We need a brushless propulsion motor for our catalogue, sold to small firms that build survey and inspection drones. It comes with a propeller: the stock clockwise 10 x 4.5, with a 6.4 mm bore and an 8.9 mm thick hub. That propeller takes about 0.148 N m at 8,400 rpm and lifts 1,398 g at 9,900 rpm. I want 920 g of steady thrust for 165 W in, around 8,400 rpm, and the full 1,398 g in bursts of 15 s. It also needs 0.442 N m for an instant when the pilot slams the throttle. Supply is six lithium cells, 22.2 V nominal and 25.2 V fresh off the charger, through the customer's own three-wire controller, which takes no sensor signals.

It's our 32 mm size, and customers' shrouds clear 36 mm. The propeller should sit no more than 26 mm above the arm, and everything together, with propeller and leads, should stay under 85 g. The arm has a 12 mm centring hole, 3 mm deep, and four M2.5 screws on a 19 mm circle that stand 2.5 to 4 mm proud. The propeller end is M5. The controller sits up to 250 mm away. Flying is in dry weather, from -40 to 100 C around the motor.

We'll make 3,000 a year. This is a professional product, so thrust per watt and reliability come before price, but don't buy tooling that this volume can't carry. We have CNC machines, a winding and assembly room and a balancing bench. Outside we can get casting, moulding, pressing, sheet metal work, sintering, printing, grinding, heat treatment, coating and circuit boards, plus the usual catalogue parts.

---

Heights are from the mounting face.

**1. What the propeller asks**

- Steady: 0.148 N m x 880 rad/s = 130 W at the shaft. From 165 W, that leaves 35 W for all losses.
- Burst: torque grows with speed squared, so 9,900 rpm takes 0.206 N m, or 213 W. Thrust is 13.7 N.
- Throttle jump: 0.442 N m.

**2. Torque without a gearbox: the rotor goes outside**

An inner rotor in a 32 mm body has a gap radius of about 9 mm. With the magnets outside it is 13.7 mm. Torque follows radius squared times length, so a 7 mm core outside does the work of a 16 mm core inside. Add 5 mm of end turns and two 4 mm bearings, and the inner-rotor motor is 29 mm long before it has end plates. The arm's hole swallows only 3 mm of that. A geared inner rotor adds wear and noise. I choose an outer rotor that drives the propeller directly.

Twelve poles run on nine teeth. Twelve teeth would put six more insulated sides in the slots and six more coil ends on the board.

**3. Carrying the flux in thin iron**

Twelve N42SH magnets, 5 x 9 x 1 mm, face a 27.2 mm core across 0.28 mm. Each gives roughly 40 microweber, and half goes each way round the bell. In a wall 1.1 mm thick and 11.5 mm long that is 20 / (1.1 x 11.5) = 1.6 T. A 0.9 mm wall would see 1.9 T and saturate.

The bell is therefore steel, in one piece. An aluminium spider in a steel ring would save about 2 g, but would put another joint between the bearings and that small gap.

At 9,900 rpm the field alternates at 990 Hz. The core is 35 sheets of 0.2 mm NO20; 0.35 mm strip would have about three times the eddy loss.

**4. Twenty-seven turns for 22.2 V**

Each tooth carries 27 turns of 0.425 mm copper, three coils in series a phase, phases in delta. I calculate 683 rpm/V.

- Resistance: 3 x 0.77 m of wire is 0.28 ohm a phase. Delta makes that 0.187 between leads, and the leads bring it to 0.207 ohm.
- Burst: 9,900 / 683 = 14.5 V, plus 16.7 A x 0.207 = 3.5 V. That leaves 4.2 V for inductance and warm copper, which may take 2.7 V. Thirty turns of 0.4 mm would leave them 2.3 V, and could stop at 9,700 rpm with about 1,340 g.
- Steady: an estimated 11.3 A loses 11.3² x 0.207 = 26 W in copper when cold, leaving 9 W for iron, friction and the copper's extra loss when warm. In 0.4 mm wire, 27 turns would lose 3 W more, and only 1 W is spare.
- Jump: the iron saturates, so I estimate 78 A. The busiest phase carries 52 A, and 52² x 0.28 = 760 W into 2.9 g of copper heats it by about 70 K in 0.1 s.

Moulded PPS caps give the wire a 0.55 mm edge radius, and 0.25 mm aramid paper covers the slots' iron. Powder coating would save the moulds, but it thins at the very edges where the wire bends, and it can't hold the coil ends.

**5. Eighteen coil ends above the customer's screws**

Joining 18 ends by hand invites errors, so a ring-shaped board does it. Its underside is at 4.65 mm, 0.65 mm above the longest screw. The coil joints hang lower, so they sit on a 7.4 mm radius. Their pads end at 8.1 mm, and the screws begin at 8.25 mm. Three unevenly spaced pegs allow one position only. The board's ears are bonded to the base's lugs over a 0.15 mm gap, so only the core sets the stator's height.

**6. Thrust that pulls the rotor off**

Two 4 x 10 x 4 mm bearings sit 12.5 mm apart, centre to centre, the rear one partly inside the centring boss. That keeps the propeller seat at 23 mm. A wave spring under the sliding front ring gives 1.2 mm x 9 N/mm = 11 N of preload. With thrust, 25 N runs through hub, shaft, circlip and rear bearing to a shoulder in the base.

The 3.99 mm shaft slips through both inner rings and is pressed 0.012 to 0.025 mm tight into the hub. I estimate at least 104 N of grip when hot. A 1.5 mm pocket beyond the hole's floor takes the trapped air; compressed about tenfold, it pushes with some 11 N, or 15 N when hot.

If that press fit were alone and let go, it would throw the propeller, which can injure people. So a hardened 1 mm pin goes across hub and shaft, and the bell's bore shuts it in. Its ends bear on 1.8 mm² of the hub, which at 200 MPa hold 360 N against the 25 N. The circlip bears on about 1 mm² of its groove, good for 200 N at that pressure. The pin's hole leaves the hub 37 of its 47 mm³ of section modulus. A sideways knock of 50 N on the propeller, 9 mm above, makes 12 MPa there and some 36 MPa at the hole's edge; 7075 bears about 150 MPa for good. The shaft carries only a sixth of the bending at that height.

A push from above moves the rotor 0.4 mm, then the bell lands on the base's tube. The coils still clear the spokes by 0.25 mm.

**7. Driving and centring the propeller**

Torque goes from bell to hub through retaining compound, backed by two flats on the hub's collar. The same flats take a spanner. The M5 thread is left-handed, so the clockwise propeller's drag tightens the nut. A clamp of 1,000 N at 4.4 mm mean radius and 0.2 friction holds 0.9 N m on the collar alone, when new. The propeller's polyamide hub creeps under it, fastest when hot, and 0.442 N m needs about 500 N. The clamp that remains must be measured before release. A sleeve fills the space between the 6.4 mm bore and the 5 mm stud.

**8. Air through the coils**

The bell has five open windows. Air leaves through the 1.85 mm between bell and board. The spokes are unevenly spaced, and epoxy putty inside the lip balances them. The base also has two vent slots and a pin hole.

**Making, at 3,000 a year**

- Base (6061), hub (7075), bell (11SMnPb30) and sleeve (6061): turned from bar, with milling where needed. A cast base would need a die and still need its bearing seats machined.
- Shaft: 420 stainless, turned, hardened, then centreless ground to one diameter.
- Laminations: stamped, since there are 105,000 a year; their own varnish bonds them.
- Two insulators and the magnet spacer: moulded in PPS-GF40, with draft and edge gates.
- Board: FR4, four layers of heavy copper.
- Bought: bearings, spring, circlip, cross pin, magnets, wire, paper, propeller, nut, and 300 mm of 20 AWG PTFE lead for each phase.

**Assembly**

1. Bond the rear bearing into the base.
2. Bond the core; fit insulators and liners; wind and varnish.
3. Fit the board; solder coil ends, tracks and leads; twist the leads.
4. Bond the stator onto the tube.
5. Drop in the spring and front bearing.
6. Press the shaft into the hub, drill across both with a 1.05 mm carbide drill, glue in the pin, bond on the bell, glue in spacer and magnets, and balance.
7. Lower the rotor in a fixture. The shaft is through the front bearing before the magnets reach the core.
8. Press down and fit the circlip from below.
9. Press the sleeve into the propeller, fit both, and tighten the nut to 1.5 N m.

For service, the motor comes off the arm, since the circlip lies inside the centring boss. Taking the clip off frees the rotor, then front bearing and spring lift out. The rear bearing is bonded, so replacing it is bench work.

**Check against the brief**

The motor can't be released before the rotor has passed the spin test called for below.

- 32 mm size, 36 mm shroud: met, 32 mm before paint. The leads need a way out through the shroud.
- Propeller height: met, 23 mm of the 26 allowed.
- Mass under 85 g: met by calculation. The pieces add up to about 77 g, with propeller and leads.
- Screws, M5 and propeller bore: met. The shortest screw still gets 2.3 mm of thread.
- Arm's hole: met. The boss is turned to between 11.88 and 11.95 mm, and is 2.5 mm long in 3 mm of depth. A plain 12 mm boss, with its general tolerance of 0.1 mm, could be too tight.
- Controller at 250 mm: met with 300 mm leads. They have no clamp on the motor and must be tied to the arm.
- 920 g for 165 W: to be tested. I estimate 164 W at 8,400 rpm, so there is almost no margin. In 100 C air it's missed: copper at 110 C already loses 26 x 1.35 = 35 W, all there is. Does the buyer need 165 W there? That takes a longer core and magnets, with fewer turns of thicker wire, not yet worked out.
- 1,398 g for 15 s: to be tested. Even at the low end of my estimate, 9,900 rpm takes 14.5 + 3.5 + 2.7 = 20.7 V of the 22.2 V. An emptier pack may fall short: down to what voltage must the burst be full?
- 0.442 N m: to be tested, for 0.1 s only and below about 4,100 rpm. At 22.2 V, 78 A x 0.207 ohm leaves just 6.1 V for speed. At the steady 8,400 rpm it's missed: 22.2 - 12.3 = 9.9 V drives only 48 A. Does the buyer need it there? That takes far fewer turns of thicker wire, at least 100 A, and a heavier board and leads, all still to be worked out and not in the model.
- Six cells: missed unless the customer's controller is set for it. Full throttle would pass 9,900 rpm by an estimated 5 to 8% at 22.2 V, and by more on a full pack. So the controller must hold bursts to 16.7 A, yet still pass 78 A for the 0.1 s of a throttle jump. With no propeller, a full pack gives 25.2 x 683 = 17,200 rpm, so the rotor's limit is 17,300 rpm. Warm magnets are weaker and let it run faster still, so the controller must limit speed too, and a spin test must prove the rotor at a fifth more, 20,800 rpm. I calculate only 13 MPa in the bell's wall at that speed. Can the buyer make the controller's limits a condition of sale?
- -40 to 100 C: to be tested, above all steady load at 100 C. Before that, I have to work out how hot winding and magnets get, and whether 78 A demagnetises hot magnets.
- Three-wire control without sensors: met.
- Cost: not costed. Whether 3,000 a year can carry the stamping die and three moulds isn't shown, and needs quotes.

Two weak spots remain. The motor is open to dust and damp, with only the bearings' shields. It's for the dry weather asked for, and needs a dust test. And the propeller overhangs the front bearing by 14 mm, so a sideways knock loads that bearing with 2.1 times its force. The knock it survives, and the life of bearings and grease, are still to be calculated.

design.py (build123d, millimetres) builds the pieces and their assembly, and ends with product, the parts list, where each made piece names the folder of its shop programs. Its other words: bodies: what moves as one, the first standing still; joins: how the copies of a body hold; joints: a tree, each at 0 in the pose drawn; flexible: thin and springy; cables: drawn only; order: each copy with the way it comes from, and how far; show: about six seconds of the product at work; stands: false if it is held, hung or bolted down; mounted: what a wall, door or bench holds; part_of: the larger machine; in_place: wound, tied or threaded where it sits; yearly: how many are made in a year; spec: the ratings, loads, sizes and flows of such a product; drives: what moves each axis; tools: tool points with their payload; tolerances: datums, sizes and fits that matter, by piece.

FILE: design.py
"""Sensorless outer-rotor drone motor, 32 mm, 12 poles on 9 teeth, with a clockwise 10 x 4.5 propeller."""
import math
from functools import cache

from build123d import *

# Heights named _Z are measured from the base's mounting face.

# Ball bearings MR104ZZ, 4 x 10 x 4
SHAFT_D = 4
BEARING_D = 10
BEARING_W = 4
INNER_RING_D = 5.6
OUTER_RING_BORE = 8.6
BALL_D, BALL_CIRCLE, RACE_PLAY = 1.6, 6.9, 0.03
SHIELD_SET = 0.25  # the shields lie so far below the rings' faces
REAR_BEARING_Z = -1
FRONT_BEARING_Z = 11.5
SPRING_D, SPRING_BORE, SPRING_T, SPRING_TURNS = 9.8, 8.2, 0.2, 3  # crest-to-crest wave spring
SPRING_H = 2.8  # fitted, for 11 N of preload; 4 when free
CLIP_T, CLIP_GROOVE_D, CLIP_GROOVE_W = 0.4, 3.8, 0.5  # DIN 471 for a 4 mm shaft: groove 3.8 h10 x 0.5 H13
CLIP_B, CLIP_LUG, CLIP_LUG_W, CLIP_GAP, CLIP_HOLE = 0.9, 2.2, 1.7, 0.8, 1

# Base; its +x is the way that the leads leave
LEAD_ANGLE = 256
BOSS_D, BOSS_H = 11.95, 2.5  # h10; centres the motor in the 12 mm hole of the drone's arm
FLANGE_D, FLANGE_T = 24, 1
FLARE_R = 2.2
WEB_D, WEB_H, WEB_R = 13.6, 2.7, 1.6
LUGS, LUG_ANGLE, LUG_D, LUG_W, LUG_H = 3, 60, 28, 4.7, 4.5
POST_BORE = 23.6  # the lugs stand as posts outside this circle
MOUNTS, MOUNT_ANGLE, MOUNT_CIRCLE, MOUNT_M, MOUNT_PITCH, MOUNT_BOSS_D = 4, 70, 19, 2.5, 0.45, 4.4  # M2.5; the drone's screws may go in 2.5 to 4, which keeps their tips off the board and its joints
VENTS, VENT_ANGLE, VENT_SPAN, VENT_R, VENT_W = 2, 30, 34, 7.7, 3
PIN_D, PIN_R, PIN_ANGLE = 1.5, 8, 300
NECK_D = 12.5  # its top carries the core
TUBE_D = 12
TUBE_FLAT = 5.7  # from the axis to the flat that keys the core and the board's insulator
REAR_SEAT_D, FRONT_SEAT_D = BEARING_D + 0.02, BEARING_D + 0.01  # the rear ring is bonded, the front one slides
TUBE_BORE = 8.8  # between the bearing seats
TUBE_TOP_Z = 16.5
REAR_SHOULDER_Z = REAR_BEARING_Z + BEARING_W
CLIP_Z = REAR_BEARING_Z - CLIP_T
SPRING_Z = FRONT_BEARING_Z - SPRING_H
LEAD_IN = 0.3
EDGE = 0.2

# Stator core
TEETH = 9
CORE_D = 27.2
CORE_Z = 8.8
SHEET_T, SHEETS = 0.2, 35  # with their bonding varnish
TOOTH_W = 2.7
YOKE_R, SHOE_R = 7.5, 12.6  # the slots lie between these
SLOT_OPENING = 2.2
SLOT_R = 0.15
GLUE_PLAY = 0.04
CORE_H = SHEETS * SHEET_T
CORE_MID_Z = CORE_Z + CORE_H / 2

# Insulators on both ends of the core; a low skirt plugs into each slot, and a paper liner covers the iron between the two skirts
INSULATOR_D, INSULATOR_BORE, INSULATOR_T, INSULATOR_DRAFT = 26.9, 13, 0.85, 1
INSULATOR_R = 0.55  # the edges that the wire bends round
FLANK_W, FLANK_H = 6.6, 1.7  # the low wall on each tooth that keeps its coil in
SKIRT_T, SKIRT_PLAY, SKIRT_L = 0.25, 0.02, 0.6  # the liner is as thick
LINER_L = CORE_H - 2 * SKIRT_L - 0.1
NOTCH_ROOT_W, NOTCH_W, NOTCH_DEPTH = 0.6, 1, 0.9  # each holds a coil's end over its hole in the board
PEGS, PEG_D, PEG_H = (60, 180, 260), 1, 0.9  # unevenly spaced, so that the board goes on one way only
KEY_PLAY = 0.15  # at the tube's flat
LINING = SKIRT_PLAY + SKIRT_T

# Coils for six lithium cells: 27 turns of 0.425 mm copper a tooth, three coils in series a phase, phases in delta, for 683 rpm/V and 0.207 ohm
WIRE_D = 0.465  # over the enamel
WIRE_PITCH = 0.475
LAYERS = (9, 7, 7, 4)  # turns, from the tooth outward
WIRE_BEND_R, TAIL_BEND_R = INSULATOR_R + WIRE_PITCH / 2, 0.5
TAIL_R, TAIL_ANGLE = 7.4, 7  # the coil's ends pass through the board well inside the circle of the mounting screws
TAIL_RUN = 1.2  # straight in through the insulator's notch
TAIL_OUT = 0.7
FIRST_TURN = (YOKE_R + SHOE_R - (LAYERS[0] - 1) * WIRE_PITCH) / 2
FIRST_LAYER = TOOTH_W / 2 + LINING + WIRE_PITCH / 2

# Interconnect board
BOARD_T = 1
BOARD_D, BOARD_BORE = 23.6, 12.75
EAR_D, EAR_W = 25.8, 4.5  # the ears are bonded to the lugs
EAR_GLUE = 0.15  # leaves the core alone to seat on the base
TAB_W, TAB_END = 11.2, 14.2
BOARD_R = 1.5
SCALLOPS, SCALLOP_R, SCALLOP_DEPTH = (100, 140, 220, 260), 2.5, 1
TAIL_HOLE, TAIL_PAD = 1.1, 1.4
PEG_HOLE = PEG_D + 0.1
PAD_PITCH, PAD_R, PAD_L, PAD_W = 3.8, 12.2, 3.3, 2.8
RIDGE_R, RIDGE_L, RIDGE_W = 9.3, 2, 1.2  # solder thickens each lead's track on its way to the coils
BOARD_Z = LUG_H + EAR_GLUE
BOARD_TOP_Z = BOARD_Z + BOARD_T

# Leads, 20 AWG in PTFE
LEAD_D, LEAD_L = 1.5, 300
TWIST_PITCH, TWIST_R, TWIST_FROM, TWIST_ASIDE = 34, 1.1, 28, 2.5
GATHER_R, GATHER = 22.5, {-1: (0.2, 0.5), 0: (2.2, 0.3), 1: (3.8, -1.2)}  # each lead's place, aside and up, on its way into the twist
LEAD_RUN, LEAD_BEND_R = 90, 40  # straight out, then round to one side

# Bell; its +x is the middle one of the three close spokes
SPOKE_ANGLE = 252
SPOKES = (0, 62, 150, 210, 298)  # unevenly spaced
BELL_D, BELL_WALL = 32, 1.1  # the wall carries the magnets' flux from pole to pole
BELL_Z, RIM_Z, BELL_TOP_Z = 7.5, 19, 20.5
RIM_BORE, RIM_T = 27.8, 0.7
SPOKE_T, SPOKE_TIP_W, SPOKE_ROOT_W = 1.3, 2.5, 3.3
WINDOW_BORE, WINDOW_R = 13.4, 3.1
BELL_BOSS_D, BELL_BOSS_Z = 11.6, 16.9  # a push on the rotor lands it on the tube's end, before the spring is solid
BELL_PAD_D, BELL_PAD_Z = 13.2, 18.4  # backs the recess
SPIGOT_D = 8
RECESS_DEPTH, RECESS_PLAY, RECESS_R = 0.6, 0.1, 1.6  # takes the hub's collar, and drives it by its flats
BELL_BORE = BELL_D - 2 * BELL_WALL
LIP_Z = RIM_Z - RIM_T
FLOOR_Z = BELL_TOP_Z - SPOKE_T

# Magnets and their spacer
POLES = 12
MAGNET_W, MAGNET_L, MAGNET_T = 5, 9, 1
MAGNET_Z = CORE_MID_Z - MAGNET_L / 2
MAGNET_D = BELL_BORE - GLUE_PLAY
MAGNET_BORE = MAGNET_D - 2 * MAGNET_T
SPACER_D, SPACER_DRAFT = BELL_BORE - 0.1, 0.5
POCKET_W = MAGNET_W + 0.2
GATE_FLAT = SPACER_D / 2 - 0.35  # keeps the gate's scar off the bell
PUTTY_T, PUTTY_H, PUTTY_SPAN = 0.8, 0.9, 130  # balances the uneven spokes

# Hub and shaft
COLLAR_D, COLLAR_FLATS, SEAT_Z = 12, 10, 23
STUD_D, STUD_PITCH, STUD_L, THREAD_L = 5, 0.8, 15.3, 9  # M5 left-hand, so that the clockwise propeller's drag tightens its nut
STUD_CHAMFER = 0.6
NOSE_D, NOSE_H = 5.5, 0.4  # bears on the inner ring only
SPIGOT_PLAY = 0.02  # for retaining compound; the shaft's press takes up part of it
JOURNAL_D = SHAFT_D - 0.01  # h5: 0.002 to 0.015 loose in both bearings
HUB_HOLE_D = JOURNAL_D - 0.025  # H6: the shaft is 0.012 to 0.025 tight, so that the hub still grips it when hot
SHAFT_Z, SHAFT_TOP_Z = -2, 21.8  # the shaft is pressed home on the floor of the hub's hole
SHAFT_TAPER = 0.6  # length of the lead-in at its pressed end
AIR_D, AIR_DEPTH, AIR_POINT = 1.5, 4, 0.45  # a pocket drilled in that floor takes the air and oil that the shaft drives ahead of it
NOSE_Z = FRONT_BEARING_Z + BEARING_W
COLLAR_Z = BELL_TOP_Z - RECESS_DEPTH
FLATS_ANGLE = 120
CROSS_D, CROSS_L, CROSS_HOLE, CROSS_Z = 1, 6, 1.05, 18.4  # a pin backs up the press fit; hub and shaft are drilled together once the shaft is home, and the bell's bore shuts the pin in

# Propeller, 254 mm across with 114.3 mm pitch
PROP_HUB_D, PROP_HUB_H, PROP_BORE = 16.5, 8.9, 6.4
PROP_DRAFT, PROP_EDGE_R = 1.5, 0.5
EDGE_T = 0.25  # the blade's trailing edge
BLEND_R = 20  # inside this radius the sections wrap round the hub, and swell to blend into it
CAMBER, CAMBER_R = 0.035, 30  # the camber grows from the axis to this radius
# Radius; leading edge across and up; trailing edge across and up; thickness. Up is from the hub's underside.
BLADE = [(0, -7.6, 4.5, 7.6, 4.5, 7), (6, -7.6, 4.7, 7.6, 4.5, 7), (8, -7.6, 5.3, 7.2, 4.5, 6.2), (10.5, -7.6, 6.8, 5.9, 4.4, 4.6), (13, -7.7, 8.1, 5.3, 4.3, 4.4),
         (16, -8.0, 9.6, 5.3, 4.0, 4.2), (20, -8.6, 11.0, 6.2, 3.4, 3.9), (25, -9.8, 12.1, 8.3, 2.0, 3.5), (30, -10.6, 12.3, 10.7, 1.0, 3.3),
         (36, -11.2, 12.3, 13.2, 0.6, 3.0), (43, -11.7, 12.0, 15.2, 1.0, 2.7), (52, -12.0, 11.5, 16.2, 1.8, 2.4), (65, -11.7, 10.5, 15.9, 2.9, 2.0),
         (80, -10.5, 9.2, 14.7, 3.6, 1.7), (100, -8.1, 7.8, 11.3, 4.2, 1.5), (115, -6.0, 7.2, 7.6, 4.9, 1.2), (122, -4.8, 7.0, 5.6, 5.3, 1.0),
         (125.5, -3.3, 6.8, 4.6, 5.6, 0.8), (127, -1.2, 6.5, 3.8, 5.7, 0.6)]
SLEEVE_D, SLEEVE_BORE, SLEEVE_L = PROP_BORE + 0.05, 5.03, 8  # pressed into the propeller from below, flush
SLEEVE_MOUTH = 0.5  # finds the stud, and clears the radius at its root

# Serrated flange nut M5 left-hand, DIN 6923; 1.5 N m clamps the propeller with 1,000 N, which is 15 MPa on its seat.
# A propeller that slips under drive tightens the nut by its teeth; the nut's locking patch keeps it on under braking.
NUT_FLATS, NUT_H, NUT_FLANGE_D, NUT_FLANGE_T = 8, 5, 11.8, 1
NUT_TEETH, NUT_TOOTH = 20, 0.23
NUT_ANGLE = 35

UP = (Align.CENTER, Align.CENTER, Align.MIN)
OUTWARD = (Align.MIN, Align.CENTER)


def polar(r, angle):
    return r * math.cos(math.radians(angle)), r * math.sin(math.radians(angle))


def section(points):
    """Half section (radius, height) of a turned shape."""
    with BuildSketch(Plane.XZ) as half:
        Polygon(*points, align=None)
    return half.sketch


def inside_corners(sketch, radius):
    """The outline with every inside corner rounded as a cutter leaves it."""
    return Face(sketch.face().outer_wire().offset_2d(radius).offset_2d(-radius))


@cache
def flange_outline():
    with BuildSketch() as plan:
        Circle(FLANGE_D / 2)
        with PolarLocations(0, LUGS, LUG_ANGLE):
            Rectangle(LUG_D, LUG_W, align=OUTWARD)
        Circle(LUG_D / 2, mode=Mode.INTERSECT)
        fillet([v for v in plan.vertices() if abs(math.hypot(v.X, v.Y) - FLANGE_D / 2) < 0.01 and abs(v.Y) > 0.01], FLARE_R)
    return plan.face()


@cache
def web_outline():
    """Ribs to the lugs, and a finger to each mounting hole."""
    with BuildSketch() as plan:
        Circle(WEB_D / 2)
        with PolarLocations(0, LUGS, LUG_ANGLE):
            Rectangle(LUG_D, LUG_W, align=OUTWARD)
        with PolarLocations(MOUNT_CIRCLE / 4, MOUNTS, MOUNT_ANGLE):
            SlotCenterToCenter(MOUNT_CIRCLE / 2, MOUNT_BOSS_D)
        Circle(LUG_D / 2, mode=Mode.INTERSECT)
    return inside_corners(plan.sketch, WEB_R)


@cache
def make_base():
    rear, front, bore = REAR_SEAT_D / 2, FRONT_SEAT_D / 2, TUBE_BORE / 2
    tube = section([(rear + LEAD_IN, -BOSS_H), (BOSS_D / 2 - EDGE, -BOSS_H), (BOSS_D / 2, EDGE - BOSS_H), (BOSS_D / 2, 0), (NECK_D / 2, 0), (NECK_D / 2, CORE_Z),
                    (TUBE_D / 2, CORE_Z), (TUBE_D / 2, TUBE_TOP_Z - LEAD_IN), (TUBE_D / 2 - LEAD_IN, TUBE_TOP_Z), (front + LEAD_IN, TUBE_TOP_Z), (front, TUBE_TOP_Z - LEAD_IN),
                    (front, SPRING_Z), (bore, SPRING_Z), (bore, REAR_SHOULDER_Z), (rear, REAR_SHOULDER_Z), (rear, LEAD_IN - BOSS_H)])
    flange, web = flange_outline(), web_outline()
    with BuildPart() as base:
        extrude(flange, FLANGE_T)
        chamfer(base.edges().group_by(Axis.Z)[0], EDGE)
        extrude(web.moved(Pos(Z=FLANGE_T)), LUG_H - FLANGE_T)
        with Locations((0, 0, WEB_H)):
            Cylinder(POST_BORE / 2, LUG_H, align=UP, mode=Mode.SUBTRACT)
        Hole(rear + LEAD_IN)
        revolve(tube, Axis.Z)
        with Locations((TUBE_FLAT, 0, BOARD_Z)):
            Box(TUBE_D, TUBE_D, TUBE_TOP_Z, align=(Align.MIN, Align.CENTER, Align.MIN), mode=Mode.SUBTRACT)
        with BuildSketch():
            for k in range(VENTS):
                with BuildLine(mode=Mode.PRIVATE) as middle:
                    CenterArc((0, 0), VENT_R, VENT_ANGLE - VENT_SPAN / 2 + k * 360 / VENTS, VENT_SPAN)
                SlotArc(middle.edge(), VENT_W)
            with PolarLocations(MOUNT_CIRCLE / 2, MOUNTS, MOUNT_ANGLE):
                Circle(MOUNT_M / 2)
            with Locations(polar(PIN_R, PIN_ANGLE)):
                Circle(PIN_D / 2)
        extrude(amount=WEB_H + LEAD_IN, mode=Mode.SUBTRACT)
        with PolarLocations(MOUNT_CIRCLE / 2, MOUNTS, MOUNT_ANGLE):
            Cone(MOUNT_M / 2 + EDGE, 0, MOUNT_M / 2 + EDGE, align=UP, mode=Mode.SUBTRACT)
    return base.part


def slot_side(inset=0, tip=None):
    """One side of the winding slot about +x, from its bottom along the tooth to the shoe's tip, so far clear of the iron."""
    across_tip = (SHOE_R * math.sin(math.pi / TEETH) - SLOT_OPENING / 2) / math.cos(math.pi / TEETH) if tip is None else tip
    yoke, tooth, shoe = YOKE_R + inset, TOOTH_W / 2 + inset, SHOE_R - inset
    corners = [(yoke, yoke * math.tan(math.pi / TEETH)), (yoke, tooth), (shoe, tooth), (shoe, across_tip)]
    return [tuple(Vector(along, -across).rotate(Axis.Z, 180 / TEETH))[:2] for along, across in corners]


def both_sides(side):
    return [*side, *[(x, -y) for x, y in reversed(side[1:])]]


@cache
def slot_outline():
    """One winding slot, open past the core's rim."""
    return both_sides([*slot_side(), (CORE_D / 2 + 0.5, SLOT_OPENING / 2)])


@cache
def make_lamination():
    with BuildSketch() as slot:
        Polygon(*reversed(slot_outline()), align=None)
        fillet(slot.vertices(), SLOT_R)
    with BuildPart() as sheet:
        with BuildSketch():
            Circle((TUBE_D + GLUE_PLAY) / 2)
            with Locations((TUBE_FLAT + GLUE_PLAY, 0)):
                Rectangle(TUBE_D, TUBE_D, align=OUTWARD, mode=Mode.SUBTRACT)
        keyed_bore = extrude(amount=SHEET_T, mode=Mode.PRIVATE)
        with BuildSketch():
            Circle(CORE_D / 2)
            with PolarLocations(0, TEETH, 180 / TEETH):
                add(slot.sketch, mode=Mode.SUBTRACT)
        extrude(amount=SHEET_T)
        add(keyed_bore, mode=Mode.SUBTRACT)
    return sheet.part


@cache
def lining_outline():
    """A thin wall round the inside of one slot, open between the shoes."""
    outer, inner = (both_sides(slot_side(inset, FLANK_W / 2)) for inset in (SKIRT_PLAY, LINING))
    with BuildSketch() as wall:
        Polygon(*outer[4:], *outer[:4], *reversed(inner[4:] + inner[:4]), align=None)
        fillet([v for v in wall.vertices() if any(math.dist((v.X, abs(v.Y)), corner) < 0.01 for corner in outer[:3])], SLOT_R)
    return wall.sketch


@cache
def make_slot_liner():
    wall = lining_outline()
    with BuildPart() as liner:
        extrude(wall, LINER_L / 2, both=True)
    return liner.part


def insulator(collar_h, keyed=False):
    """Takes the wire round the teeth's edges, between a collar on the yoke and a wall on each shoe. Its origin lies on the core's end."""
    slope = math.tan(math.radians(INSULATOR_DRAFT))
    with BuildPart() as tooth:
        for start, width, height, radius in ((YOKE_R, TOOTH_W + 2 * LINING, INSULATOR_T, INSULATOR_R), (SHOE_R - LINING, FLANK_W, FLANK_H, INSULATOR_T + EDGE)):
            with BuildSketch(Plane.YZ.offset(start)) as across:
                Trapezoid(width, height, 90 - INSULATOR_DRAFT, align=(Align.CENTER, Align.MIN))
                fillet(across.vertices().group_by(Axis.Y)[-1], radius)
            extrude(amount=CORE_D / 2 - start)
        Cone(INSULATOR_D / 2, INSULATOR_D / 2 - FLANK_H * slope, FLANK_H, align=UP, mode=Mode.INTERSECT)
    skirt = lining_outline()
    with BuildPart() as cap:
        with BuildSketch():
            RegularPolygon(YOKE_R + LINING, TEETH, major_radius=False, rotation=180 / TEETH)
        extrude(amount=collar_h, taper=INSULATOR_DRAFT)
        with BuildSketch(Plane.XY.offset(collar_h)):
            Circle(INSULATOR_BORE / 2 + collar_h * slope)
            if keyed:
                with Locations((TUBE_FLAT + KEY_PLAY + collar_h * slope, 0)):
                    Rectangle(TUBE_D, TUBE_D, align=OUTWARD, mode=Mode.SUBTRACT)
        extrude(amount=collar_h, dir=(0, 0, -1), taper=INSULATOR_DRAFT, mode=Mode.SUBTRACT)
        with PolarLocations(0, TEETH):
            add(tooth.part)
        with BuildSketch():
            with PolarLocations(0, TEETH, 180 / TEETH):
                add(skirt)
        extrude(amount=SKIRT_L, dir=(0, 0, -1))
    return cap.part


@cache
def make_end_insulator():
    return insulator(FLANK_H)


@cache
def make_board_insulator():
    """On the core's lower end, upside down. Its collar carries the board on three pegs, and the flat in its bore lines up with the core's."""
    collar_h = CORE_Z - BOARD_TOP_Z
    cap = insulator(collar_h, keyed=True)
    with BuildPart() as notch:
        with BuildSketch(Plane.YZ.offset(TAIL_R - NOTCH_ROOT_W / 2)):
            Polygon((-NOTCH_ROOT_W / 2, -NOTCH_DEPTH), (NOTCH_ROOT_W / 2, -NOTCH_DEPTH), (NOTCH_W / 2, 0), (-NOTCH_W / 2, 0), align=None)
        extrude(amount=2 * NOTCH_W)
    with BuildPart() as carrier:
        add(cap)
        with Locations((0, 0, collar_h)):
            for side in (-1, 1):
                with PolarLocations(0, TEETH, side * TAIL_ANGLE):
                    add(notch.part, mode=Mode.SUBTRACT)
            with Locations(*[polar(TAIL_R, -angle) for angle in PEGS]):
                Cylinder(PEG_D / 2, PEG_H, align=UP)
        chamfer(carrier.edges().group_by(Axis.Z)[-1], EDGE)
    return carrier.part


@cache
def coil_corners():
    """The wire's way round a tooth that points along +x: each corner with its bend radius. Heights are from the middle of the core."""
    tail = BOARD_Z - TAIL_OUT - CORE_MID_Z
    jog = BOARD_TOP_Z + TAIL_BEND_R - CORE_MID_Z
    start, end = ([((*polar(TAIL_R, angle), tail), 0), ((*polar(TAIL_R, angle), jog), TAIL_BEND_R), ((*polar(TAIL_R + TAIL_RUN, angle), jog), TAIL_BEND_R)]
                  for angle in (-TAIL_ANGLE, TAIL_ANGLE))
    x, corners = FIRST_TURN, [*start, ((FIRST_TURN, -FIRST_LAYER, -CORE_H / 2 - FLANK_H), TAIL_BEND_R)]
    for layer, turns in enumerate(LAYERS):
        y, r = FIRST_LAYER + layer * WIRE_PITCH, WIRE_BEND_R + layer * WIRE_PITCH
        z = CORE_H / 2 + INSULATOR_T + (layer + 0.5) * WIRE_PITCH
        for turn in range(turns):
            if layer or turn:  # it steps to the next turn under the tooth
                (_, came, _), came_r = corners[-1]
                corners.append(((x, came, -z), came_r))
                x += -WIRE_PITCH if layer % 2 else WIRE_PITCH
                corners.append(((x, -y, -z), r))
            corners += [((x, -y, z), r), ((x, y, z), r)]
    return [*corners, ((x, y, jog), TAIL_BEND_R), *reversed(end)]


def tail_holes():
    """Where each coil's start and end pass through the board."""
    return [[polar(TAIL_R, k * 360 / TEETH + side * TAIL_ANGLE) for side in (-1, 1)] for k in range(TEETH)]


@cache
def make_coil():
    corners = [(Vector(p), r) for p, r in coil_corners()]
    with BuildPart() as coil:
        with BuildLine() as way:
            at = corners[0][0]
            for (before, _), (corner, r), (after, _) in zip(corners, corners[1:], corners[2:]):
                come, go = (corner - before).normalized(), (after - corner).normalized()
                leg = r * math.tan(math.radians(come.get_angle(go)) / 2)
                Line(at, corner - come * leg)
                at = corner + go * leg
                TangentArc(corner - come * leg, at, tangent=come)
            Line(at, corners[-1][0])
        with BuildSketch(Plane(corners[0][0])):
            Circle(WIRE_D / 2)
        sweep(path=way.wire())
    return coil.part


@cache
def board_outline():
    with BuildSketch() as plan:
        Circle(BOARD_D / 2)
        with PolarLocations(0, LUGS, LUG_ANGLE):
            Rectangle(EAR_D, EAR_W, align=OUTWARD)
        Circle(EAR_D / 2, mode=Mode.INTERSECT)
        Rectangle(TAB_END, TAB_W, align=OUTWARD)
        with Locations(*[polar(BOARD_D / 2 - SCALLOP_DEPTH + SCALLOP_R, angle) for angle in SCALLOPS]):
            Circle(SCALLOP_R, mode=Mode.SUBTRACT)
    return inside_corners(plan.sketch, BOARD_R)


@cache
def make_board():
    outline = board_outline()
    with BuildPart() as board:
        with BuildSketch():
            add(outline)
            Circle(BOARD_BORE / 2, mode=Mode.SUBTRACT)
            with Locations(*[hole for pair in tail_holes() for hole in pair]):
                Circle(TAIL_HOLE / 2, mode=Mode.SUBTRACT)
            with Locations(*[polar(TAIL_R, angle) for angle in PEGS]):
                Circle(PEG_HOLE / 2, mode=Mode.SUBTRACT)
        extrude(amount=BOARD_T, dir=(0, 0, 1))
    return board.part


def solder_bead(length, width):
    """Hangs under its pad."""
    with BuildPart() as bead:
        with BuildSketch():
            SlotOverall(length, width)
            split(bisect_by=Plane.XZ)
        revolve(axis=Axis.X, revolution_arc=180)
    return bead.part


@cache
def make_lead_solder():
    """The bead round a lead's stripped end."""
    return solder_bead(PAD_L, PAD_W - 2 * EDGE)


@cache
def make_track_solder():
    return solder_bead(RIDGE_L, RIDGE_W)


@cache
def make_coil_solder():
    """Fills a plated hole round a coil's end, with a fillet under the board."""
    wire, hole = WIRE_D / 2 + 0.02, TAIL_HOLE / 2 - 0.02
    half = section([(wire, -TAIL_OUT + EDGE / 2), (wire + EDGE / 2, -TAIL_OUT + EDGE / 2), (TAIL_PAD / 2, -EDGE / 2), (TAIL_PAD / 2, 0), (hole, 0), (hole, BOARD_T), (wire, BOARD_T)])
    with BuildPart() as solder:
        revolve(half, Axis.Z)
    return solder.part


@cache
def make_inner_ring():
    with BuildPart() as ring:
        Cylinder(INNER_RING_D / 2, BEARING_W, align=UP)
        Hole(SHAFT_D / 2)
        with Locations((0, 0, BEARING_W / 2)):
            Torus(BALL_CIRCLE / 2, BALL_D / 2 + RACE_PLAY, mode=Mode.SUBTRACT)
    return ring.part


@cache
def make_outer_ring():
    """With its cage, both shields, and the balls that run in the inner ring's groove."""
    with BuildPart() as ring:
        Cylinder(BEARING_D / 2, BEARING_W, align=UP)
        chamfer(ring.edges().filter_by(GeomType.CIRCLE), EDGE / 2)
        with Locations((0, 0, SHIELD_SET - BEARING_W), (0, 0, BEARING_W - SHIELD_SET)):
            Cylinder(OUTER_RING_BORE / 2, BEARING_W, align=UP, mode=Mode.SUBTRACT)
        Hole(INNER_RING_D / 2 + 0.05)
        with Locations((0, 0, BEARING_W / 2)):
            Torus(BALL_CIRCLE / 2, BALL_D / 2)
    return ring.part


@cache
def make_wave_spring():
    """Each turn of the strip is a closed ring of three waves"""
    pitch = (SPRING_H - SPRING_T / 2) / SPRING_TURNS
    rise = (pitch - SPRING_T / 2) / 2

    def wave(d, turn):
        return Edge.make_spline([(*polar(d / 2, a), turn * pitch + rise + (-1) ** turn * rise * math.cos(math.radians(3 * a))) for a in range(30, 390, 10)], periodic=True)

    with BuildPart() as spring:
        for turn in range(SPRING_TURNS):
            inset = turn % 2 * SPRING_T / 4
            extrude(Face.make_surface_from_curves(wave(SPRING_BORE + inset, turn), wave(SPRING_D - inset, turn)), amount=SPRING_T, dir=(0, 0, 1))
    return spring.part


@cache
def make_circlip():
    inner, across = CLIP_GROOVE_D / 2, (CLIP_GAP + CLIP_LUG_W) / 2
    down = math.sqrt((inner + CLIP_LUG - CLIP_HOLE) ** 2 - across**2)
    with BuildPart() as clip:
        with BuildSketch() as flat:
            with Locations((0, 0.2 * CLIP_B)):
                Circle(inner + 0.8 * CLIP_B)
            with Locations((-across, -0.6 * inner), (across, -0.6 * inner)):
                Rectangle(CLIP_LUG_W, inner + CLIP_LUG, align=(Align.CENTER, Align.MAX))
            Circle(inner + CLIP_LUG, mode=Mode.INTERSECT)
            Circle(inner, mode=Mode.SUBTRACT)
            Rectangle(CLIP_GAP, inner + 2 * CLIP_LUG, align=(Align.CENTER, Align.MAX), mode=Mode.SUBTRACT)
            fillet(flat.vertices(), 0.15 * CLIP_B)
            with Locations((-across, -down), (across, -down)):
                Circle(CLIP_HOLE / 2, mode=Mode.SUBTRACT)
        extrude(amount=CLIP_T)
    return clip.part


@cache
def spider_outline():
    """The bell's face: a hub and five tapered spokes, drawn on past the rim."""
    reach = BELL_D / 2 + 2 * WINDOW_R
    end_w = SPOKE_ROOT_W + (SPOKE_TIP_W - SPOKE_ROOT_W) * reach / (BELL_D / 2)
    with BuildSketch() as plan:
        Circle(WINDOW_BORE / 2)
        with Locations(*[Rot(Z=angle) for angle in SPOKES]):
            Polygon((0, -SPOKE_ROOT_W / 2), (reach, -end_w / 2), (reach, end_w / 2), (0, SPOKE_ROOT_W / 2), align=None)
    return inside_corners(plan.sketch, WINDOW_R)


@cache
def recess_outline():
    """Takes the hub's collar with its two flats."""
    with BuildSketch() as plan:
        Circle(COLLAR_D / 2 + RECESS_PLAY)
        Rectangle(COLLAR_FLATS + 2 * RECESS_PLAY, BELL_D, rotation=FLATS_ANGLE, mode=Mode.INTERSECT)
        corners = [v for v in plan.vertices() if abs(abs(Vector(v).dot(Vector(polar(1, FLATS_ANGLE)))) - COLLAR_FLATS / 2 - RECESS_PLAY) < 0.01]
        fillet(corners, RECESS_R)
    return plan.face()


@cache
def make_bell():
    outside, bore, hole, boss, pad = BELL_D / 2, BELL_BORE / 2, SPIGOT_D / 2, BELL_BOSS_D / 2, BELL_PAD_D / 2
    cup = section([(bore + EDGE, BELL_Z), (outside - EDGE, BELL_Z), (outside, BELL_Z + EDGE), (outside, BELL_TOP_Z - EDGE), (outside - EDGE, BELL_TOP_Z),
                   (hole + LEAD_IN, BELL_TOP_Z), (hole + LEAD_IN, COLLAR_Z), (hole, COLLAR_Z - LEAD_IN), (hole, BELL_BOSS_Z), (boss, BELL_BOSS_Z),
                   (boss, BELL_PAD_Z), (pad, BELL_PAD_Z), (pad, FLOOR_Z), (RIM_BORE / 2, FLOOR_Z), (RIM_BORE / 2, LIP_Z), (bore, LIP_Z), (bore, BELL_Z + EDGE)])
    spider, recess = spider_outline(), recess_outline()
    with BuildPart() as bell:
        revolve(cup, Axis.Z)
        with BuildSketch(Plane.XY.offset(RIM_Z)):
            Circle(outside + 1)
            add(spider, mode=Mode.SUBTRACT)
        extrude(amount=BELL_TOP_Z - RIM_Z, mode=Mode.SUBTRACT)
        with BuildSketch(Plane.XY.offset(COLLAR_Z)):
            add(recess)
        extrude(amount=RECESS_DEPTH, mode=Mode.SUBTRACT)
    return bell.part


@cache
def make_magnet():
    with BuildPart() as magnet:
        with BuildSketch():
            Circle(MAGNET_D / 2)
            Circle(MAGNET_BORE / 2, mode=Mode.SUBTRACT)
            Rectangle(MAGNET_D, MAGNET_W, align=OUTWARD, mode=Mode.INTERSECT)
        extrude(amount=MAGNET_L)
        chamfer(magnet.edges(), EDGE / 2)
    return magnet.part


@cache
def make_magnet_spacer():
    """A ring under the bell's lip, with a finger between each two magnets. Its origin is at the fingers' roots."""
    lean, ring_h = MAGNET_L * math.tan(math.radians(SPACER_DRAFT)), LIP_Z - MAGNET_Z - MAGNET_L
    outside, inside, pocket = SPACER_D / 2, MAGNET_BORE / 2, POCKET_W / 2
    wall = section([(inside + lean, -MAGNET_L), (outside - lean, -MAGNET_L), (outside, 0), (outside, ring_h - LEAD_IN), (outside - LEAD_IN, ring_h),
                    (RIM_BORE / 2, ring_h), (inside, 0)])
    with BuildPart() as spacer:
        revolve(wall, Axis.Z)
        for k in range(POLES):
            with BuildSketch(Plane.YZ.rotated((0, 0, k * 360 / POLES)).offset(inside - 1)):
                Polygon((-pocket - lean, -MAGNET_L), (pocket + lean, -MAGNET_L), (pocket, 0), (-pocket, 0), align=None)
            extrude(amount=MAGNET_T + 2, mode=Mode.SUBTRACT)
        split(bisect_by=Plane.YZ.offset(GATE_FLAT), keep=Keep.BOTTOM)
    return spacer.part


@cache
def make_balancing_putty():
    with BuildPart() as putty:
        with BuildSketch(Plane.XZ):
            with Locations((RIM_BORE / 2, 0)):
                Rectangle(PUTTY_T, PUTTY_H, align=(Align.MAX, Align.MAX))
        revolve(axis=Axis.Z, revolution_arc=PUTTY_SPAN)
    return putty.part


@cache
def make_hub():
    hole, spigot, stud, tip = HUB_HOLE_D / 2, (SPIGOT_D - SPIGOT_PLAY) / 2, STUD_D / 2, SEAT_Z + STUD_L
    half = section([(hole + LEAD_IN, NOSE_Z), (NOSE_D / 2, NOSE_Z), (NOSE_D / 2, NOSE_Z + NOSE_H), (spigot - LEAD_IN, NOSE_Z + NOSE_H), (spigot, NOSE_Z + NOSE_H + LEAD_IN),
                    (spigot, COLLAR_Z), (COLLAR_D / 2, COLLAR_Z), (COLLAR_D / 2, SEAT_Z - EDGE), (COLLAR_D / 2 - EDGE, SEAT_Z), (stud, SEAT_Z),
                    (stud, tip - STUD_CHAMFER), (stud - STUD_CHAMFER, tip), (0, tip), (0, SHAFT_TOP_Z + AIR_DEPTH + AIR_POINT), (AIR_D / 2, SHAFT_TOP_Z + AIR_DEPTH),
                    (AIR_D / 2, SHAFT_TOP_Z), (hole, SHAFT_TOP_Z), (hole, NOSE_Z + LEAD_IN)])
    with BuildPart() as hub:
        revolve(half, Axis.Z)
        fillet([e for e in hub.edges().filter_by(GeomType.CIRCLE) if abs(e.radius - stud) < 0.01 and abs(e.arc_center.Z - SEAT_Z) < 0.01], 2 * EDGE)
        with PolarLocations(COLLAR_FLATS / 2, 2):
            Box(COLLAR_D, COLLAR_D, tip, align=(Align.MIN, Align.CENTER, Align.MIN), mode=Mode.SUBTRACT)
        with Locations((0, 0, CROSS_Z)):
            Cylinder(CROSS_HOLE / 2, COLLAR_D, rotation=(90, 0, 0), mode=Mode.SUBTRACT)
    return hub.part


@cache
def make_shaft():
    journal = JOURNAL_D / 2
    half = section([(0, SHAFT_Z), (journal - LEAD_IN, SHAFT_Z), (journal, SHAFT_Z + LEAD_IN), (journal, SHAFT_TOP_Z - SHAFT_TAPER), (journal - EDGE, SHAFT_TOP_Z), (0, SHAFT_TOP_Z)])
    with BuildPart() as shaft:
        revolve(half, Axis.Z)
        with BuildSketch(Plane.XY.offset(CLIP_Z)):
            Circle(SHAFT_D)
            Circle(CLIP_GROOVE_D / 2, mode=Mode.SUBTRACT)
        extrude(amount=CLIP_GROOVE_W, mode=Mode.SUBTRACT)
        with Locations((0, 0, CROSS_Z)):
            Cylinder(CROSS_HOLE / 2, 2 * SHAFT_D, rotation=(90, 0, 0), mode=Mode.SUBTRACT)
    return shaft.part


@cache
def make_cross_pin():
    with BuildPart() as pin:
        Cylinder(CROSS_D / 2, CROSS_L, rotation=(90, 0, 0))
        chamfer(pin.edges().filter_by(GeomType.CIRCLE), EDGE / 2)
    return pin.part


def mean_line(row, s):
    """Across and up of the section's mean line, at the share s of the chord behind the leading edge."""
    r, lead_y, lead_z, trail_y, trail_z, _ = row
    arch = CAMBER * abs(trail_y - lead_y) * min(r / CAMBER_R, 1)
    return lead_y + (trail_y - lead_y) * s, lead_z + (trail_z - lead_z) * s + 4 * arch * s * (1 - s)


def aerofoil(row):
    """From the trailing edge over the back, round the nose and along the face; four-digit NACA thickness."""
    r, hub, points = row[0], PROP_HUB_D / 2, []
    wrap = min(max((BLEND_R - r) / (BLEND_R - hub), 0), 1)
    for k in range(-9, 10):
        s = 1 - math.cos(k * math.pi / 18)
        full = 1.4845 * math.sqrt(s) - 0.63 * s - 1.758 * s**2 + 1.4215 * s**3 - 0.518 * s**4
        y, z = mean_line(row, s)
        nose = math.tanh(math.sqrt(4 * abs(y - row[1]) / EDGE_T))
        points.append((r * math.sqrt(1 - wrap * (y / max(r, hub)) ** 2), y, z - math.copysign((row[5] - EDGE_T) * full + EDGE_T / 2 * nose, k)))
    return Wire([Edge.make_spline(points, parameters=list(range(len(points)))), Edge.make_line(points[-1], points[0])])


@cache
def make_blade():
    sections = [aerofoil(row) for row in BLADE]
    with BuildPart() as blade:
        add(Solid.make_loft(sections))
    return blade.part


@cache
def make_propeller():
    lean, r = PROP_HUB_H / 2 * math.tan(math.radians(PROP_DRAFT)), PROP_HUB_D / 2
    barrel = section([(0, 0), (r - lean, 0), (r, PROP_HUB_H / 2), (r - lean, PROP_HUB_H), (0, PROP_HUB_H)])
    blade = make_blade()
    with BuildPart() as propeller:
        revolve(barrel, Axis.Z)
        rims = propeller.edges().filter_by(GeomType.CIRCLE).sort_by(Axis.Z)
        fillet([rims[0], rims[-1]], PROP_EDGE_R)
        with PolarLocations(0, 2):
            add(blade)
        Hole(PROP_BORE / 2)
    return propeller.part


@cache
def make_centring_sleeve():
    with BuildPart() as sleeve:
        Cylinder(SLEEVE_D / 2, SLEEVE_L, align=UP)
        Hole(SLEEVE_BORE / 2)
        for rim, size in ((0, SLEEVE_MOUTH), (-1, LEAD_IN)):  # the bore's lower rim, the outside's upper one
            chamfer(sleeve.edges().filter_by(GeomType.CIRCLE).group_by(Axis.Z)[rim].sort_by(SortBy.RADIUS)[rim], size)
    return sleeve.part


@cache
def make_flange_nut():
    with BuildPart() as tooth_gap:
        for r in (0.3 * NUT_FLANGE_D, 0.55 * NUT_FLANGE_D):
            with BuildSketch(Plane.YZ.offset(r)):
                Polygon((0, -0.01), (5.6 * r / NUT_TEETH, -0.01), (0, 2 * NUT_TOOTH * r / NUT_FLANGE_D), align=None)
        loft()
    with BuildPart() as nut:
        with BuildSketch():
            RegularPolygon(NUT_FLATS / 2, 6, major_radius=False)
        extrude(amount=NUT_H)
        Cone(0.475 * NUT_FLATS + NUT_H * math.tan(math.radians(60)), 0.475 * NUT_FLATS, NUT_H, align=UP, mode=Mode.INTERSECT)
        Cylinder(NUT_FLANGE_D / 2, NUT_FLANGE_T, align=UP)
        with Locations((0, 0, NUT_FLANGE_T)):
            Cone(NUT_FLANGE_D / 2, NUT_FLATS / 2, 0.22 * (NUT_FLANGE_D - NUT_FLATS), align=UP)
        with Locations((0, 0, NUT_H)):
            CounterSinkHole(STUD_D / 2, STUD_D / 2 + LEAD_IN, counter_sink_angle=90)
        with PolarLocations(0, NUT_TEETH):
            add(tooth_gap.part, mode=Mode.SUBTRACT)
    return nut.part


def on_axis(z=0, angle=0):
    """A place on the motor's axis; the rear boss stands on the floor."""
    return Location((0, 0, BOSS_H + z), (0, 0, angle))


def lead(side, finish):
    """From its pad (side -1, 0 or 1), into a left-hand twist of three."""
    place, height = on_axis(0, LEAD_ANGLE), BOARD_Z - LEAD_D / 2

    def twisted(run):
        turn = min(max(run - LEAD_RUN, 0) / LEAD_BEND_R, math.pi / 2)
        phase = math.radians(-120 * side - 35) - 2 * math.pi * (run - TWIST_FROM) / TWIST_PITCH
        aside = TWIST_R * math.cos(phase)
        return Vector(min(run, LEAD_RUN) + (LEAD_BEND_R - aside) * math.sin(turn),
                      TWIST_ASIDE + LEAD_BEND_R - (LEAD_BEND_R - aside) * math.cos(turn) + max(run - LEAD_RUN - LEAD_BEND_R * turn, 0), height + TWIST_R * math.sin(phase))

    way = [(Vector(x, side * PAD_PITCH, height), Vector(1, 0, 0)) for x in (PAD_R + PAD_L / 4, TAB_END + LEAD_D)]
    steps = round(4 * (LEAD_L + PAD_R - TWIST_FROM) / TWIST_PITCH)
    runs = [TWIST_FROM + k * (LEAD_L + PAD_R - TWIST_FROM) / steps for k in range(steps + 1)]
    way.append((Vector(GATHER_R, GATHER[side][0], height + GATHER[side][1]), (twisted(TWIST_FROM) - way[-1][0]).normalized()))
    way += [(twisted(run), (twisted(run + 0.1) - twisted(run)).normalized()) for run in runs]
    return {"d": LEAD_D, "finish": finish, "through": [["stator", list((place * Pos(p)).position), list(d.rotate(Axis.Z, LEAD_ANGLE))] for p, d in way]}

if __name__ == "__main__":
    assembly = Compound(children=[
        on_axis(0, LEAD_ANGLE) * make_base(),  # Base-1
        *[on_axis(CORE_Z + k * SHEET_T, LEAD_ANGLE) * make_lamination() for k in range(SHEETS)],  # Stator lamination
        *[on_axis(CORE_MID_Z, LEAD_ANGLE + (k + 0.5) * 360 / TEETH) * make_slot_liner() for k in range(TEETH)],  # Slot liner
        on_axis(CORE_Z, LEAD_ANGLE) * Rot(X=180) * make_board_insulator(),  # Board insulator-1
        on_axis(CORE_Z + CORE_H, LEAD_ANGLE) * make_end_insulator(),  # End insulator-1
        *[on_axis(CORE_MID_Z, LEAD_ANGLE + k * 360 / TEETH) * make_coil() for k in range(TEETH)],  # Stator coil
        on_axis(BOARD_Z, LEAD_ANGLE) * make_board(),  # Interconnect board-1
        *[on_axis(BOARD_Z, LEAD_ANGLE) * Pos(PAD_R, side * PAD_PITCH) * make_lead_solder() for side in (-1, 0, 1)],  # Lead solder
        *[on_axis(BOARD_Z, LEAD_ANGLE + side * 360 / TEETH) * Pos(RIDGE_R, 0) * make_track_solder() for side in (-1, 0, 1)],  # Track solder
        *[on_axis(BOARD_Z, LEAD_ANGLE) * Pos(*hole) * make_coil_solder() for pair in tail_holes() for hole in pair],  # Coil solder
        *[on_axis(z) * make_outer_ring() for z in (REAR_BEARING_Z, FRONT_BEARING_Z)],  # Bearing outer ring
        *[on_axis(z) * make_inner_ring() for z in (REAR_BEARING_Z, FRONT_BEARING_Z)],  # Bearing inner ring
        on_axis(SPRING_Z) * make_wave_spring(),  # Wave spring-1
        on_axis(0, SPOKE_ANGLE + FLATS_ANGLE) * make_shaft(),  # Shaft-1
        on_axis(CLIP_Z, LEAD_ANGLE) * make_circlip(),  # Circlip-1
        on_axis(0, SPOKE_ANGLE + FLATS_ANGLE) * make_hub(),  # Hub-1
        on_axis(CROSS_Z, SPOKE_ANGLE + FLATS_ANGLE) * make_cross_pin(),  # Cross pin-1
        on_axis(0, SPOKE_ANGLE) * make_bell(),  # Rotor bell-1
        on_axis(MAGNET_Z + MAGNET_L, SPOKE_ANGLE) * make_magnet_spacer(),  # Magnet spacer-1
        *[on_axis(MAGNET_Z, SPOKE_ANGLE + k * 360 / POLES) * make_magnet() for k in range(POLES)],  # Rotor magnet
        on_axis(RIM_Z, SPOKE_ANGLE + 180 - PUTTY_SPAN / 2) * make_balancing_putty(),  # Balancing putty-1
        on_axis(SEAT_Z) * make_centring_sleeve(),  # Centring sleeve-1
        on_axis(SEAT_Z) * make_propeller(),  # Propeller-1
        on_axis(SEAT_Z + PROP_HUB_H, NUT_ANGLE) * make_flange_nut(),  # Flange nut-1
    ])

laminations = [f"Stator lamination-{k + 1}" for k in range(SHEETS)]
liners = [f"Slot liner-{k + 1}" for k in range(TEETH)]
coils = [f"Stator coil-{k + 1}" for k in range(TEETH)]
lead_solder = [f"Lead solder-{k + 1}" for k in range(3)]
track_solder = [f"Track solder-{k + 1}" for k in range(3)]
coil_solder = [f"Coil solder-{k + 1}" for k in range(2 * TEETH)]
magnets = [f"Rotor magnet-{k + 1}" for k in range(POLES)]
BEARING = "deep-groove ball bearing MR104ZZ, 4 x 10 x 4, shielded, high-temperature grease"
ABOVE, BELOW = [0, 0, 1], [0, 0, -1]

product = {
    "name": "Brushless outrunner drone motor, 32 mm, with 10 x 4.5 propeller",
    "yearly": 3000,
    "pieces": {
        "Base": {"folder": "base", "material": "aluminium 6061-T6", "finish": "bright aluminium"},
        # The strip is 0.2 thick as sold with its bonding varnish
        "Stator lamination": {"folder": "lamination", "material": "electrical steel NO20", "finish": "dark grey steel"},
        "Slot liner": {"bought": "aramid paper tape for slot liners, Nomex 410, 0.25 x 5.7, class 220", "material": "aramid paper", "finish": "beige plastic", "grams": 0.02, "flexible": True},
        "End insulator": {"folder": "end_insulator", "material": "PPS-GF40", "finish": "black plastic"},
        "Board insulator": {"folder": "board_insulator", "material": "PPS-GF40", "finish": "black plastic"},
        # Wire off the reel: a flyer winds it on the insulated tooth at 8 N, layer by layer, and the wound core is trickle-varnished
        "Stator coil": {"bought": "enamelled copper winding wire 0.425 mm, grade 1, class 200, IEC 60317-13, 0.77 m", "material": "copper", "finish": "copper", "grams": 0.99, "flexible": True},
        "Interconnect board": {"folder": "board", "material": "FR4", "finish": "green plastic"},
        "Lead solder": {"bought": "solder Sn96.5Ag3Cu0.5, 1 mm wire", "material": "tin", "finish": "tin", "grams": 0.05},
        "Track solder": {"bought": "solder Sn96.5Ag3Cu0.5, 0.8 mm wire", "material": "tin", "finish": "tin", "grams": 0.007},
        "Coil solder": {"bought": "solder Sn96.5Ag3Cu0.5, 0.5 mm wire", "material": "tin", "finish": "tin", "grams": 0.01},
        "Bearing outer ring": {"bought": BEARING, "material": "bearing steel 100Cr6", "finish": "steel", "grams": 1.0},
        "Bearing inner ring": {"bought": BEARING, "material": "bearing steel 100Cr6", "finish": "steel", "grams": 0.35},
        "Wave spring": {"bought": "crest-to-crest wave spring for a 10 mm bore, 9.8 x 8.2 x 0.2, 3 turns, free height 4, 18 N at 2", "material": "spring steel", "finish": "bright steel", "grams": 0.11, "flexible": True},
        "Shaft": {"folder": "shaft", "material": "stainless steel 420", "finish": "stainless steel"},
        "Circlip": {"bought": "shaft circlip DIN 471 4 x 0.4, groove 3.8 x 0.5", "material": "spring steel", "finish": "blackened spring steel", "grams": 0.04, "flexible": True},
        "Cross pin": {"bought": "hardened dowel pin ISO 8734, 1 x 6", "material": "bearing steel 100Cr6", "finish": "steel", "grams": 0.04},
        "Hub": {"folder": "hub", "material": "aluminium 7075-T6", "finish": "bright aluminium",
                "threads": [{"male": True, "d": STUD_D, "pitch": STUD_PITCH, "from": [0, 0, SEAT_Z + STUD_L - THREAD_L], "to": [0, 0, SEAT_Z + STUD_L]}]},
        "Rotor bell": {"folder": "bell", "material": "free-cutting steel 11SMnPb30", "finish": "gloss black paint"},
        "Magnet spacer": {"folder": "magnet_spacer", "material": "PPS-GF40", "finish": "black plastic"},
        # Six face inward with north and six with south, by turns; they are listed as one kind
        "Rotor magnet": {"bought": f"NdFeB arc magnet N42SH, {MAGNET_W} x {MAGNET_L} x {MAGNET_T}, epoxy coated, magnetised through its thickness", "material": "neodymium", "finish": "black paint", "grams": 0.34},
        "Balancing putty": {"bought": "steel-filled epoxy balancing compound", "material": "epoxy resin", "finish": "black plastic", "grams": 0.05},
        "Centring sleeve": {"folder": "centring_sleeve", "material": "aluminium 6061-T6", "finish": "aluminium"},
        "Propeller": {"bought": "multirotor propeller 10 x 4.5 MRP, clockwise, glass-filled polyamide, bore 6.4, hub 8.9, balanced", "material": "PA6-GF30", "finish": "#3a3a3d plastic", "grams": 15},
        "Flange nut": {"bought": "serrated flange nut M5 left-hand, stainless A2, DIN 6923, with a polyamide thread lock patch to DIN 267-28", "material": "stainless steel 304", "finish": "stainless steel", "grams": 2.1,
                       "threads": [{"male": False, "d": STUD_D, "pitch": STUD_PITCH, "from": [0, 0, 0], "to": [0, 0, NUT_H]}]},
    },
    # The shaft slips through both inner rings. The wave spring pushes the sliding front outer ring up; the preload closes through hub, shaft, circlip and rear bearing, which also carry the thrust.
    "bodies": {
        "stator": ["Base-1", *laminations, *liners, "Board insulator-1", "End insulator-1", *coils, "Interconnect board-1", *lead_solder, *track_solder, *coil_solder,
                   "Bearing outer ring-1", "Bearing outer ring-2", "Wave spring-1"],
        "rotor": ["Shaft-1", "Cross pin-1", "Bearing inner ring-1", "Bearing inner ring-2", "Circlip-1", "Hub-1", "Rotor bell-1", "Magnet spacer-1", *magnets, "Balancing putty-1",
                  "Centring sleeve-1", "Propeller-1", "Flange nut-1"],
    },
    # All adhesives and varnishes are grades for 155 C
    "joins": [
        *[[a, b, "glue"] for a, b in zip(laminations, laminations[1:])],  # bonding varnish
        *[[sheet, "Base-1", "glue"] for sheet in laminations],
        ["Board insulator-1", laminations[0], "glue"],
        ["End insulator-1", laminations[-1], "glue"],
        *[[coil, cap, "glue"] for coil in coils for cap in ("Board insulator-1", "End insulator-1")],  # impregnating varnish
        *[[liner, laminations[SHEETS // 2], "glue"] for liner in liners],  # impregnating varnish
        ["Interconnect board-1", "Board insulator-1", "glue"],
        *[[joint, coils[k // 2], "solder"] for k, joint in enumerate(coil_solder)],
        *[[joint, "Interconnect board-1", "solder"] for joint in coil_solder + track_solder + lead_solder],
        ["Interconnect board-1", "Base-1", "glue"],
        ["Bearing outer ring-1", "Base-1", "glue"],  # retaining compound
        ["Shaft-1", "Hub-1", "press"],  # home on the hole's floor, which sets the spring's height
        *[["Cross pin-1", held, "glue"] for held in ("Hub-1", "Shaft-1")],  # retaining compound
        ["Hub-1", "Rotor bell-1", "glue"],  # retaining compound; the collar's flats key it
        ["Centring sleeve-1", "Propeller-1", "press"],
        ["Magnet spacer-1", "Rotor bell-1", "glue"],
        *[[magnet, "Rotor bell-1", "glue"] for magnet in magnets],
        ["Balancing putty-1", "Rotor bell-1", "glue"],
        ["Circlip-1", "Shaft-1", "snap"],
    ],
    "joints": [{"name": "rotor", "type": "hinge", "on": "stator", "moves": "rotor", "at": [0, 0, BOSS_H + CORE_MID_Z], "axis": BELOW}],
    # 148 mN m in the propeller's wash (104 in still air), 442 at stall; 15,000 rpm unloaded at 22.2 V, 17,300 rpm at most
    "drives": [{"joint": "rotor", "by": [laminations[SHEETS // 2], "Rotor bell-1"], "rated": 0.148, "peak": 0.442, "speed": 17300 * 6, "brake": False}],
    "tools": [{"on": "Propeller-1", "at": [0, 0, BOSS_H + SEAT_Z + PROP_HUB_H / 2], "payload_kg": 0.92}],
    # Supply: one three-phase rail from the drone's sensorless controller, 22.2 V nominal, 16 to 25.2 V: 11.3 A rated, 16.7 A for 15 s in bursts (9,900 rpm), and 78 A for 0.1 s at peak torque, where the iron saturates.
    # The winding's heating sets those times; board and leads bear 13.9 A for good and 20 A for 15 s.
    # White, black and red lead -> pads U, V and W of the board -> nine coils in delta. No sensor, brake, fuse or stop button: the controller limits the current, and disarming it stops the motor.
    # The leads have no clamp on the motor; they are tied to the drone's arm.
    "cables": [lead(-1, "white plastic"), lead(0, "black plastic"), lead(1, "red plastic")],
    "order": [
        {"put": ["Base-1"]},
        {"put": ["Bearing outer ring-1", "Bearing inner ring-1"], "from": BELOW, "travel": 10},
        {"group": "wound stator", "steps": [
            {"put": laminations[:1]},
            *[{"put": [sheet], "from": ABOVE, "travel": 5} for sheet in laminations[1:]],
            {"put": ["Board insulator-1"], "from": BELOW, "travel": 8},
            {"put": liners, "from": ABOVE, "travel": 10},
            {"put": ["End insulator-1"], "from": ABOVE, "travel": 8},
            *[{"put": [coil], "in_place": "wound"} for coil in coils],
            {"put": ["Interconnect board-1"], "from": BELOW, "travel": 10},
            {"put": coil_solder, "in_place": "poured"},
            {"put": track_solder, "in_place": "poured"},
            {"put": lead_solder, "in_place": "poured"}]},  # melted in with an iron, together with the three leads
        {"put": ["@wound stator"], "from": ABOVE, "travel": 20},
        {"put": ["Wave spring-1"], "from": ABOVE, "travel": 10},
        {"put": ["Bearing outer ring-2", "Bearing inner ring-2"], "from": ABOVE, "travel": 10},
        {"group": "balanced rotor", "steps": [
            {"put": ["Hub-1"]},
            {"put": ["Shaft-1"], "from": BELOW, "travel": 20},
            {"put": ["Cross pin-1"], "from": [*polar(1, SPOKE_ANGLE + FLATS_ANGLE + 90), 0], "travel": 10},
            {"put": ["Rotor bell-1"], "from": BELOW, "travel": 30},
            {"put": ["Magnet spacer-1"], "from": BELOW, "travel": 25},
            {"put": magnets, "from": BELOW, "travel": 25},
            {"put": ["Balancing putty-1"], "in_place": "poured"}]},
        {"put": ["@balanced rotor"], "from": ABOVE, "travel": 30},  # the shaft is through the front bearing before the magnets reach the core
        {"put": ["Circlip-1"], "from": BELOW, "travel": 5},
        {"group": "centred propeller", "steps": [
            {"put": ["Propeller-1"]},
            {"put": ["Centring sleeve-1"], "from": BELOW, "travel": 15}]},
        {"put": ["@centred propeller"], "from": ABOVE, "travel": 20},
        {"put": ["Flange nut-1"], "from": ABOVE, "travel": 10},
    ],
    "tolerances": {
        "Base": {"general": "ISO 2768-fH", "datums": [[-(FLANGE_D / 2 - 1), 0, 0], [BOSS_D / 2, 0, -BOSS_H / 2]],
                 "features": [{"at": [FRONT_SEAT_D / 2, 0, FRONT_BEARING_Z + BEARING_W / 2], "size": "H6"}, {"at": [REAR_SEAT_D / 2, 0, REAR_BEARING_Z + BEARING_W / 2], "size": "H7"},
                              {"at": [-TUBE_D / 2, 0, CORE_MID_Z], "size": "h7"}, {"at": [BOSS_D / 2, 0, -BOSS_H / 2], "size": "h10"}]},
        "Shaft": {"general": "ISO 2768-fH", "datums": [[0, 0, SHAFT_TOP_Z], [JOURNAL_D / 2, 0, CORE_MID_Z]],
                  "features": [{"at": [JOURNAL_D / 2, 0, CORE_MID_Z], "size": "h5"}, {"at": [CLIP_GROOVE_D / 2, 0, CLIP_Z + CLIP_GROOVE_W / 2], "size": "h10"},
                               *[{"at": [(CLIP_GROOVE_D + JOURNAL_D) / 4, 0, z], "place": 0.03} for z in (CLIP_Z, CLIP_Z + CLIP_GROOVE_W)]]},
        "Hub": {"general": "ISO 2768-fH", "datums": [[NOSE_D / 2 - EDGE, 0, NOSE_Z], [HUB_HOLE_D / 2, 0, RIM_Z]],
                "features": [{"at": [HUB_HOLE_D / 2, 0, RIM_Z], "size": "H6"}, {"at": [(AIR_D + HUB_HOLE_D) / 4, 0, SHAFT_TOP_Z], "place": 0.03},
                             {"at": [(SPIGOT_D - SPIGOT_PLAY) / 2, 0, RIM_Z], "size": "h6"}, {"at": [STUD_D / 2, 0, SEAT_Z + SLEEVE_L / 2], "size": "h7", "position": 0.03}]},
        "Rotor bell": {"general": "ISO 2768-fH", "features": [{"at": [SPIGOT_D / 2, 0, RIM_Z], "size": "H6"}, {"at": [BELL_BORE / 2, 0, CORE_MID_Z], "size": "H8"}]},
        "Centring sleeve": {"general": "ISO 2768-fH",
                            "features": [{"at": [SLEEVE_BORE / 2, 0, SLEEVE_L / 2], "size": "H7"}, {"at": [SLEEVE_D / 2, 0, SLEEVE_L / 2], "size": "js7", "position": 0.02}]},
    },
    "show": [{"move": {"rotor": 180}, "seconds": 2}, {"move": {"rotor": 1800}, "seconds": 3, "steady": True}, {"move": {"rotor": 2160}, "seconds": 1.5}],
    "stands": False,
    "mounted": ["Base-1"],
    "part_of": "multirotor drone",
    "spec": {"grams": 77, "volts": 22.2, "watts": 165, "rpm": 8400, "celsius": [-40, 100],
             "mates": [["Base-1", f"PCD {MOUNT_CIRCLE}"], ["Hub-1", "M5"]],
             "loads": [{"on": "Propeller-1", "newtons": 13.7, "way": ABOVE, "at": [0, 0, BOSS_H + SEAT_Z + PROP_HUB_H / 2]}, {"joint": "rotor", "newton_metres": 0.442}]},
}
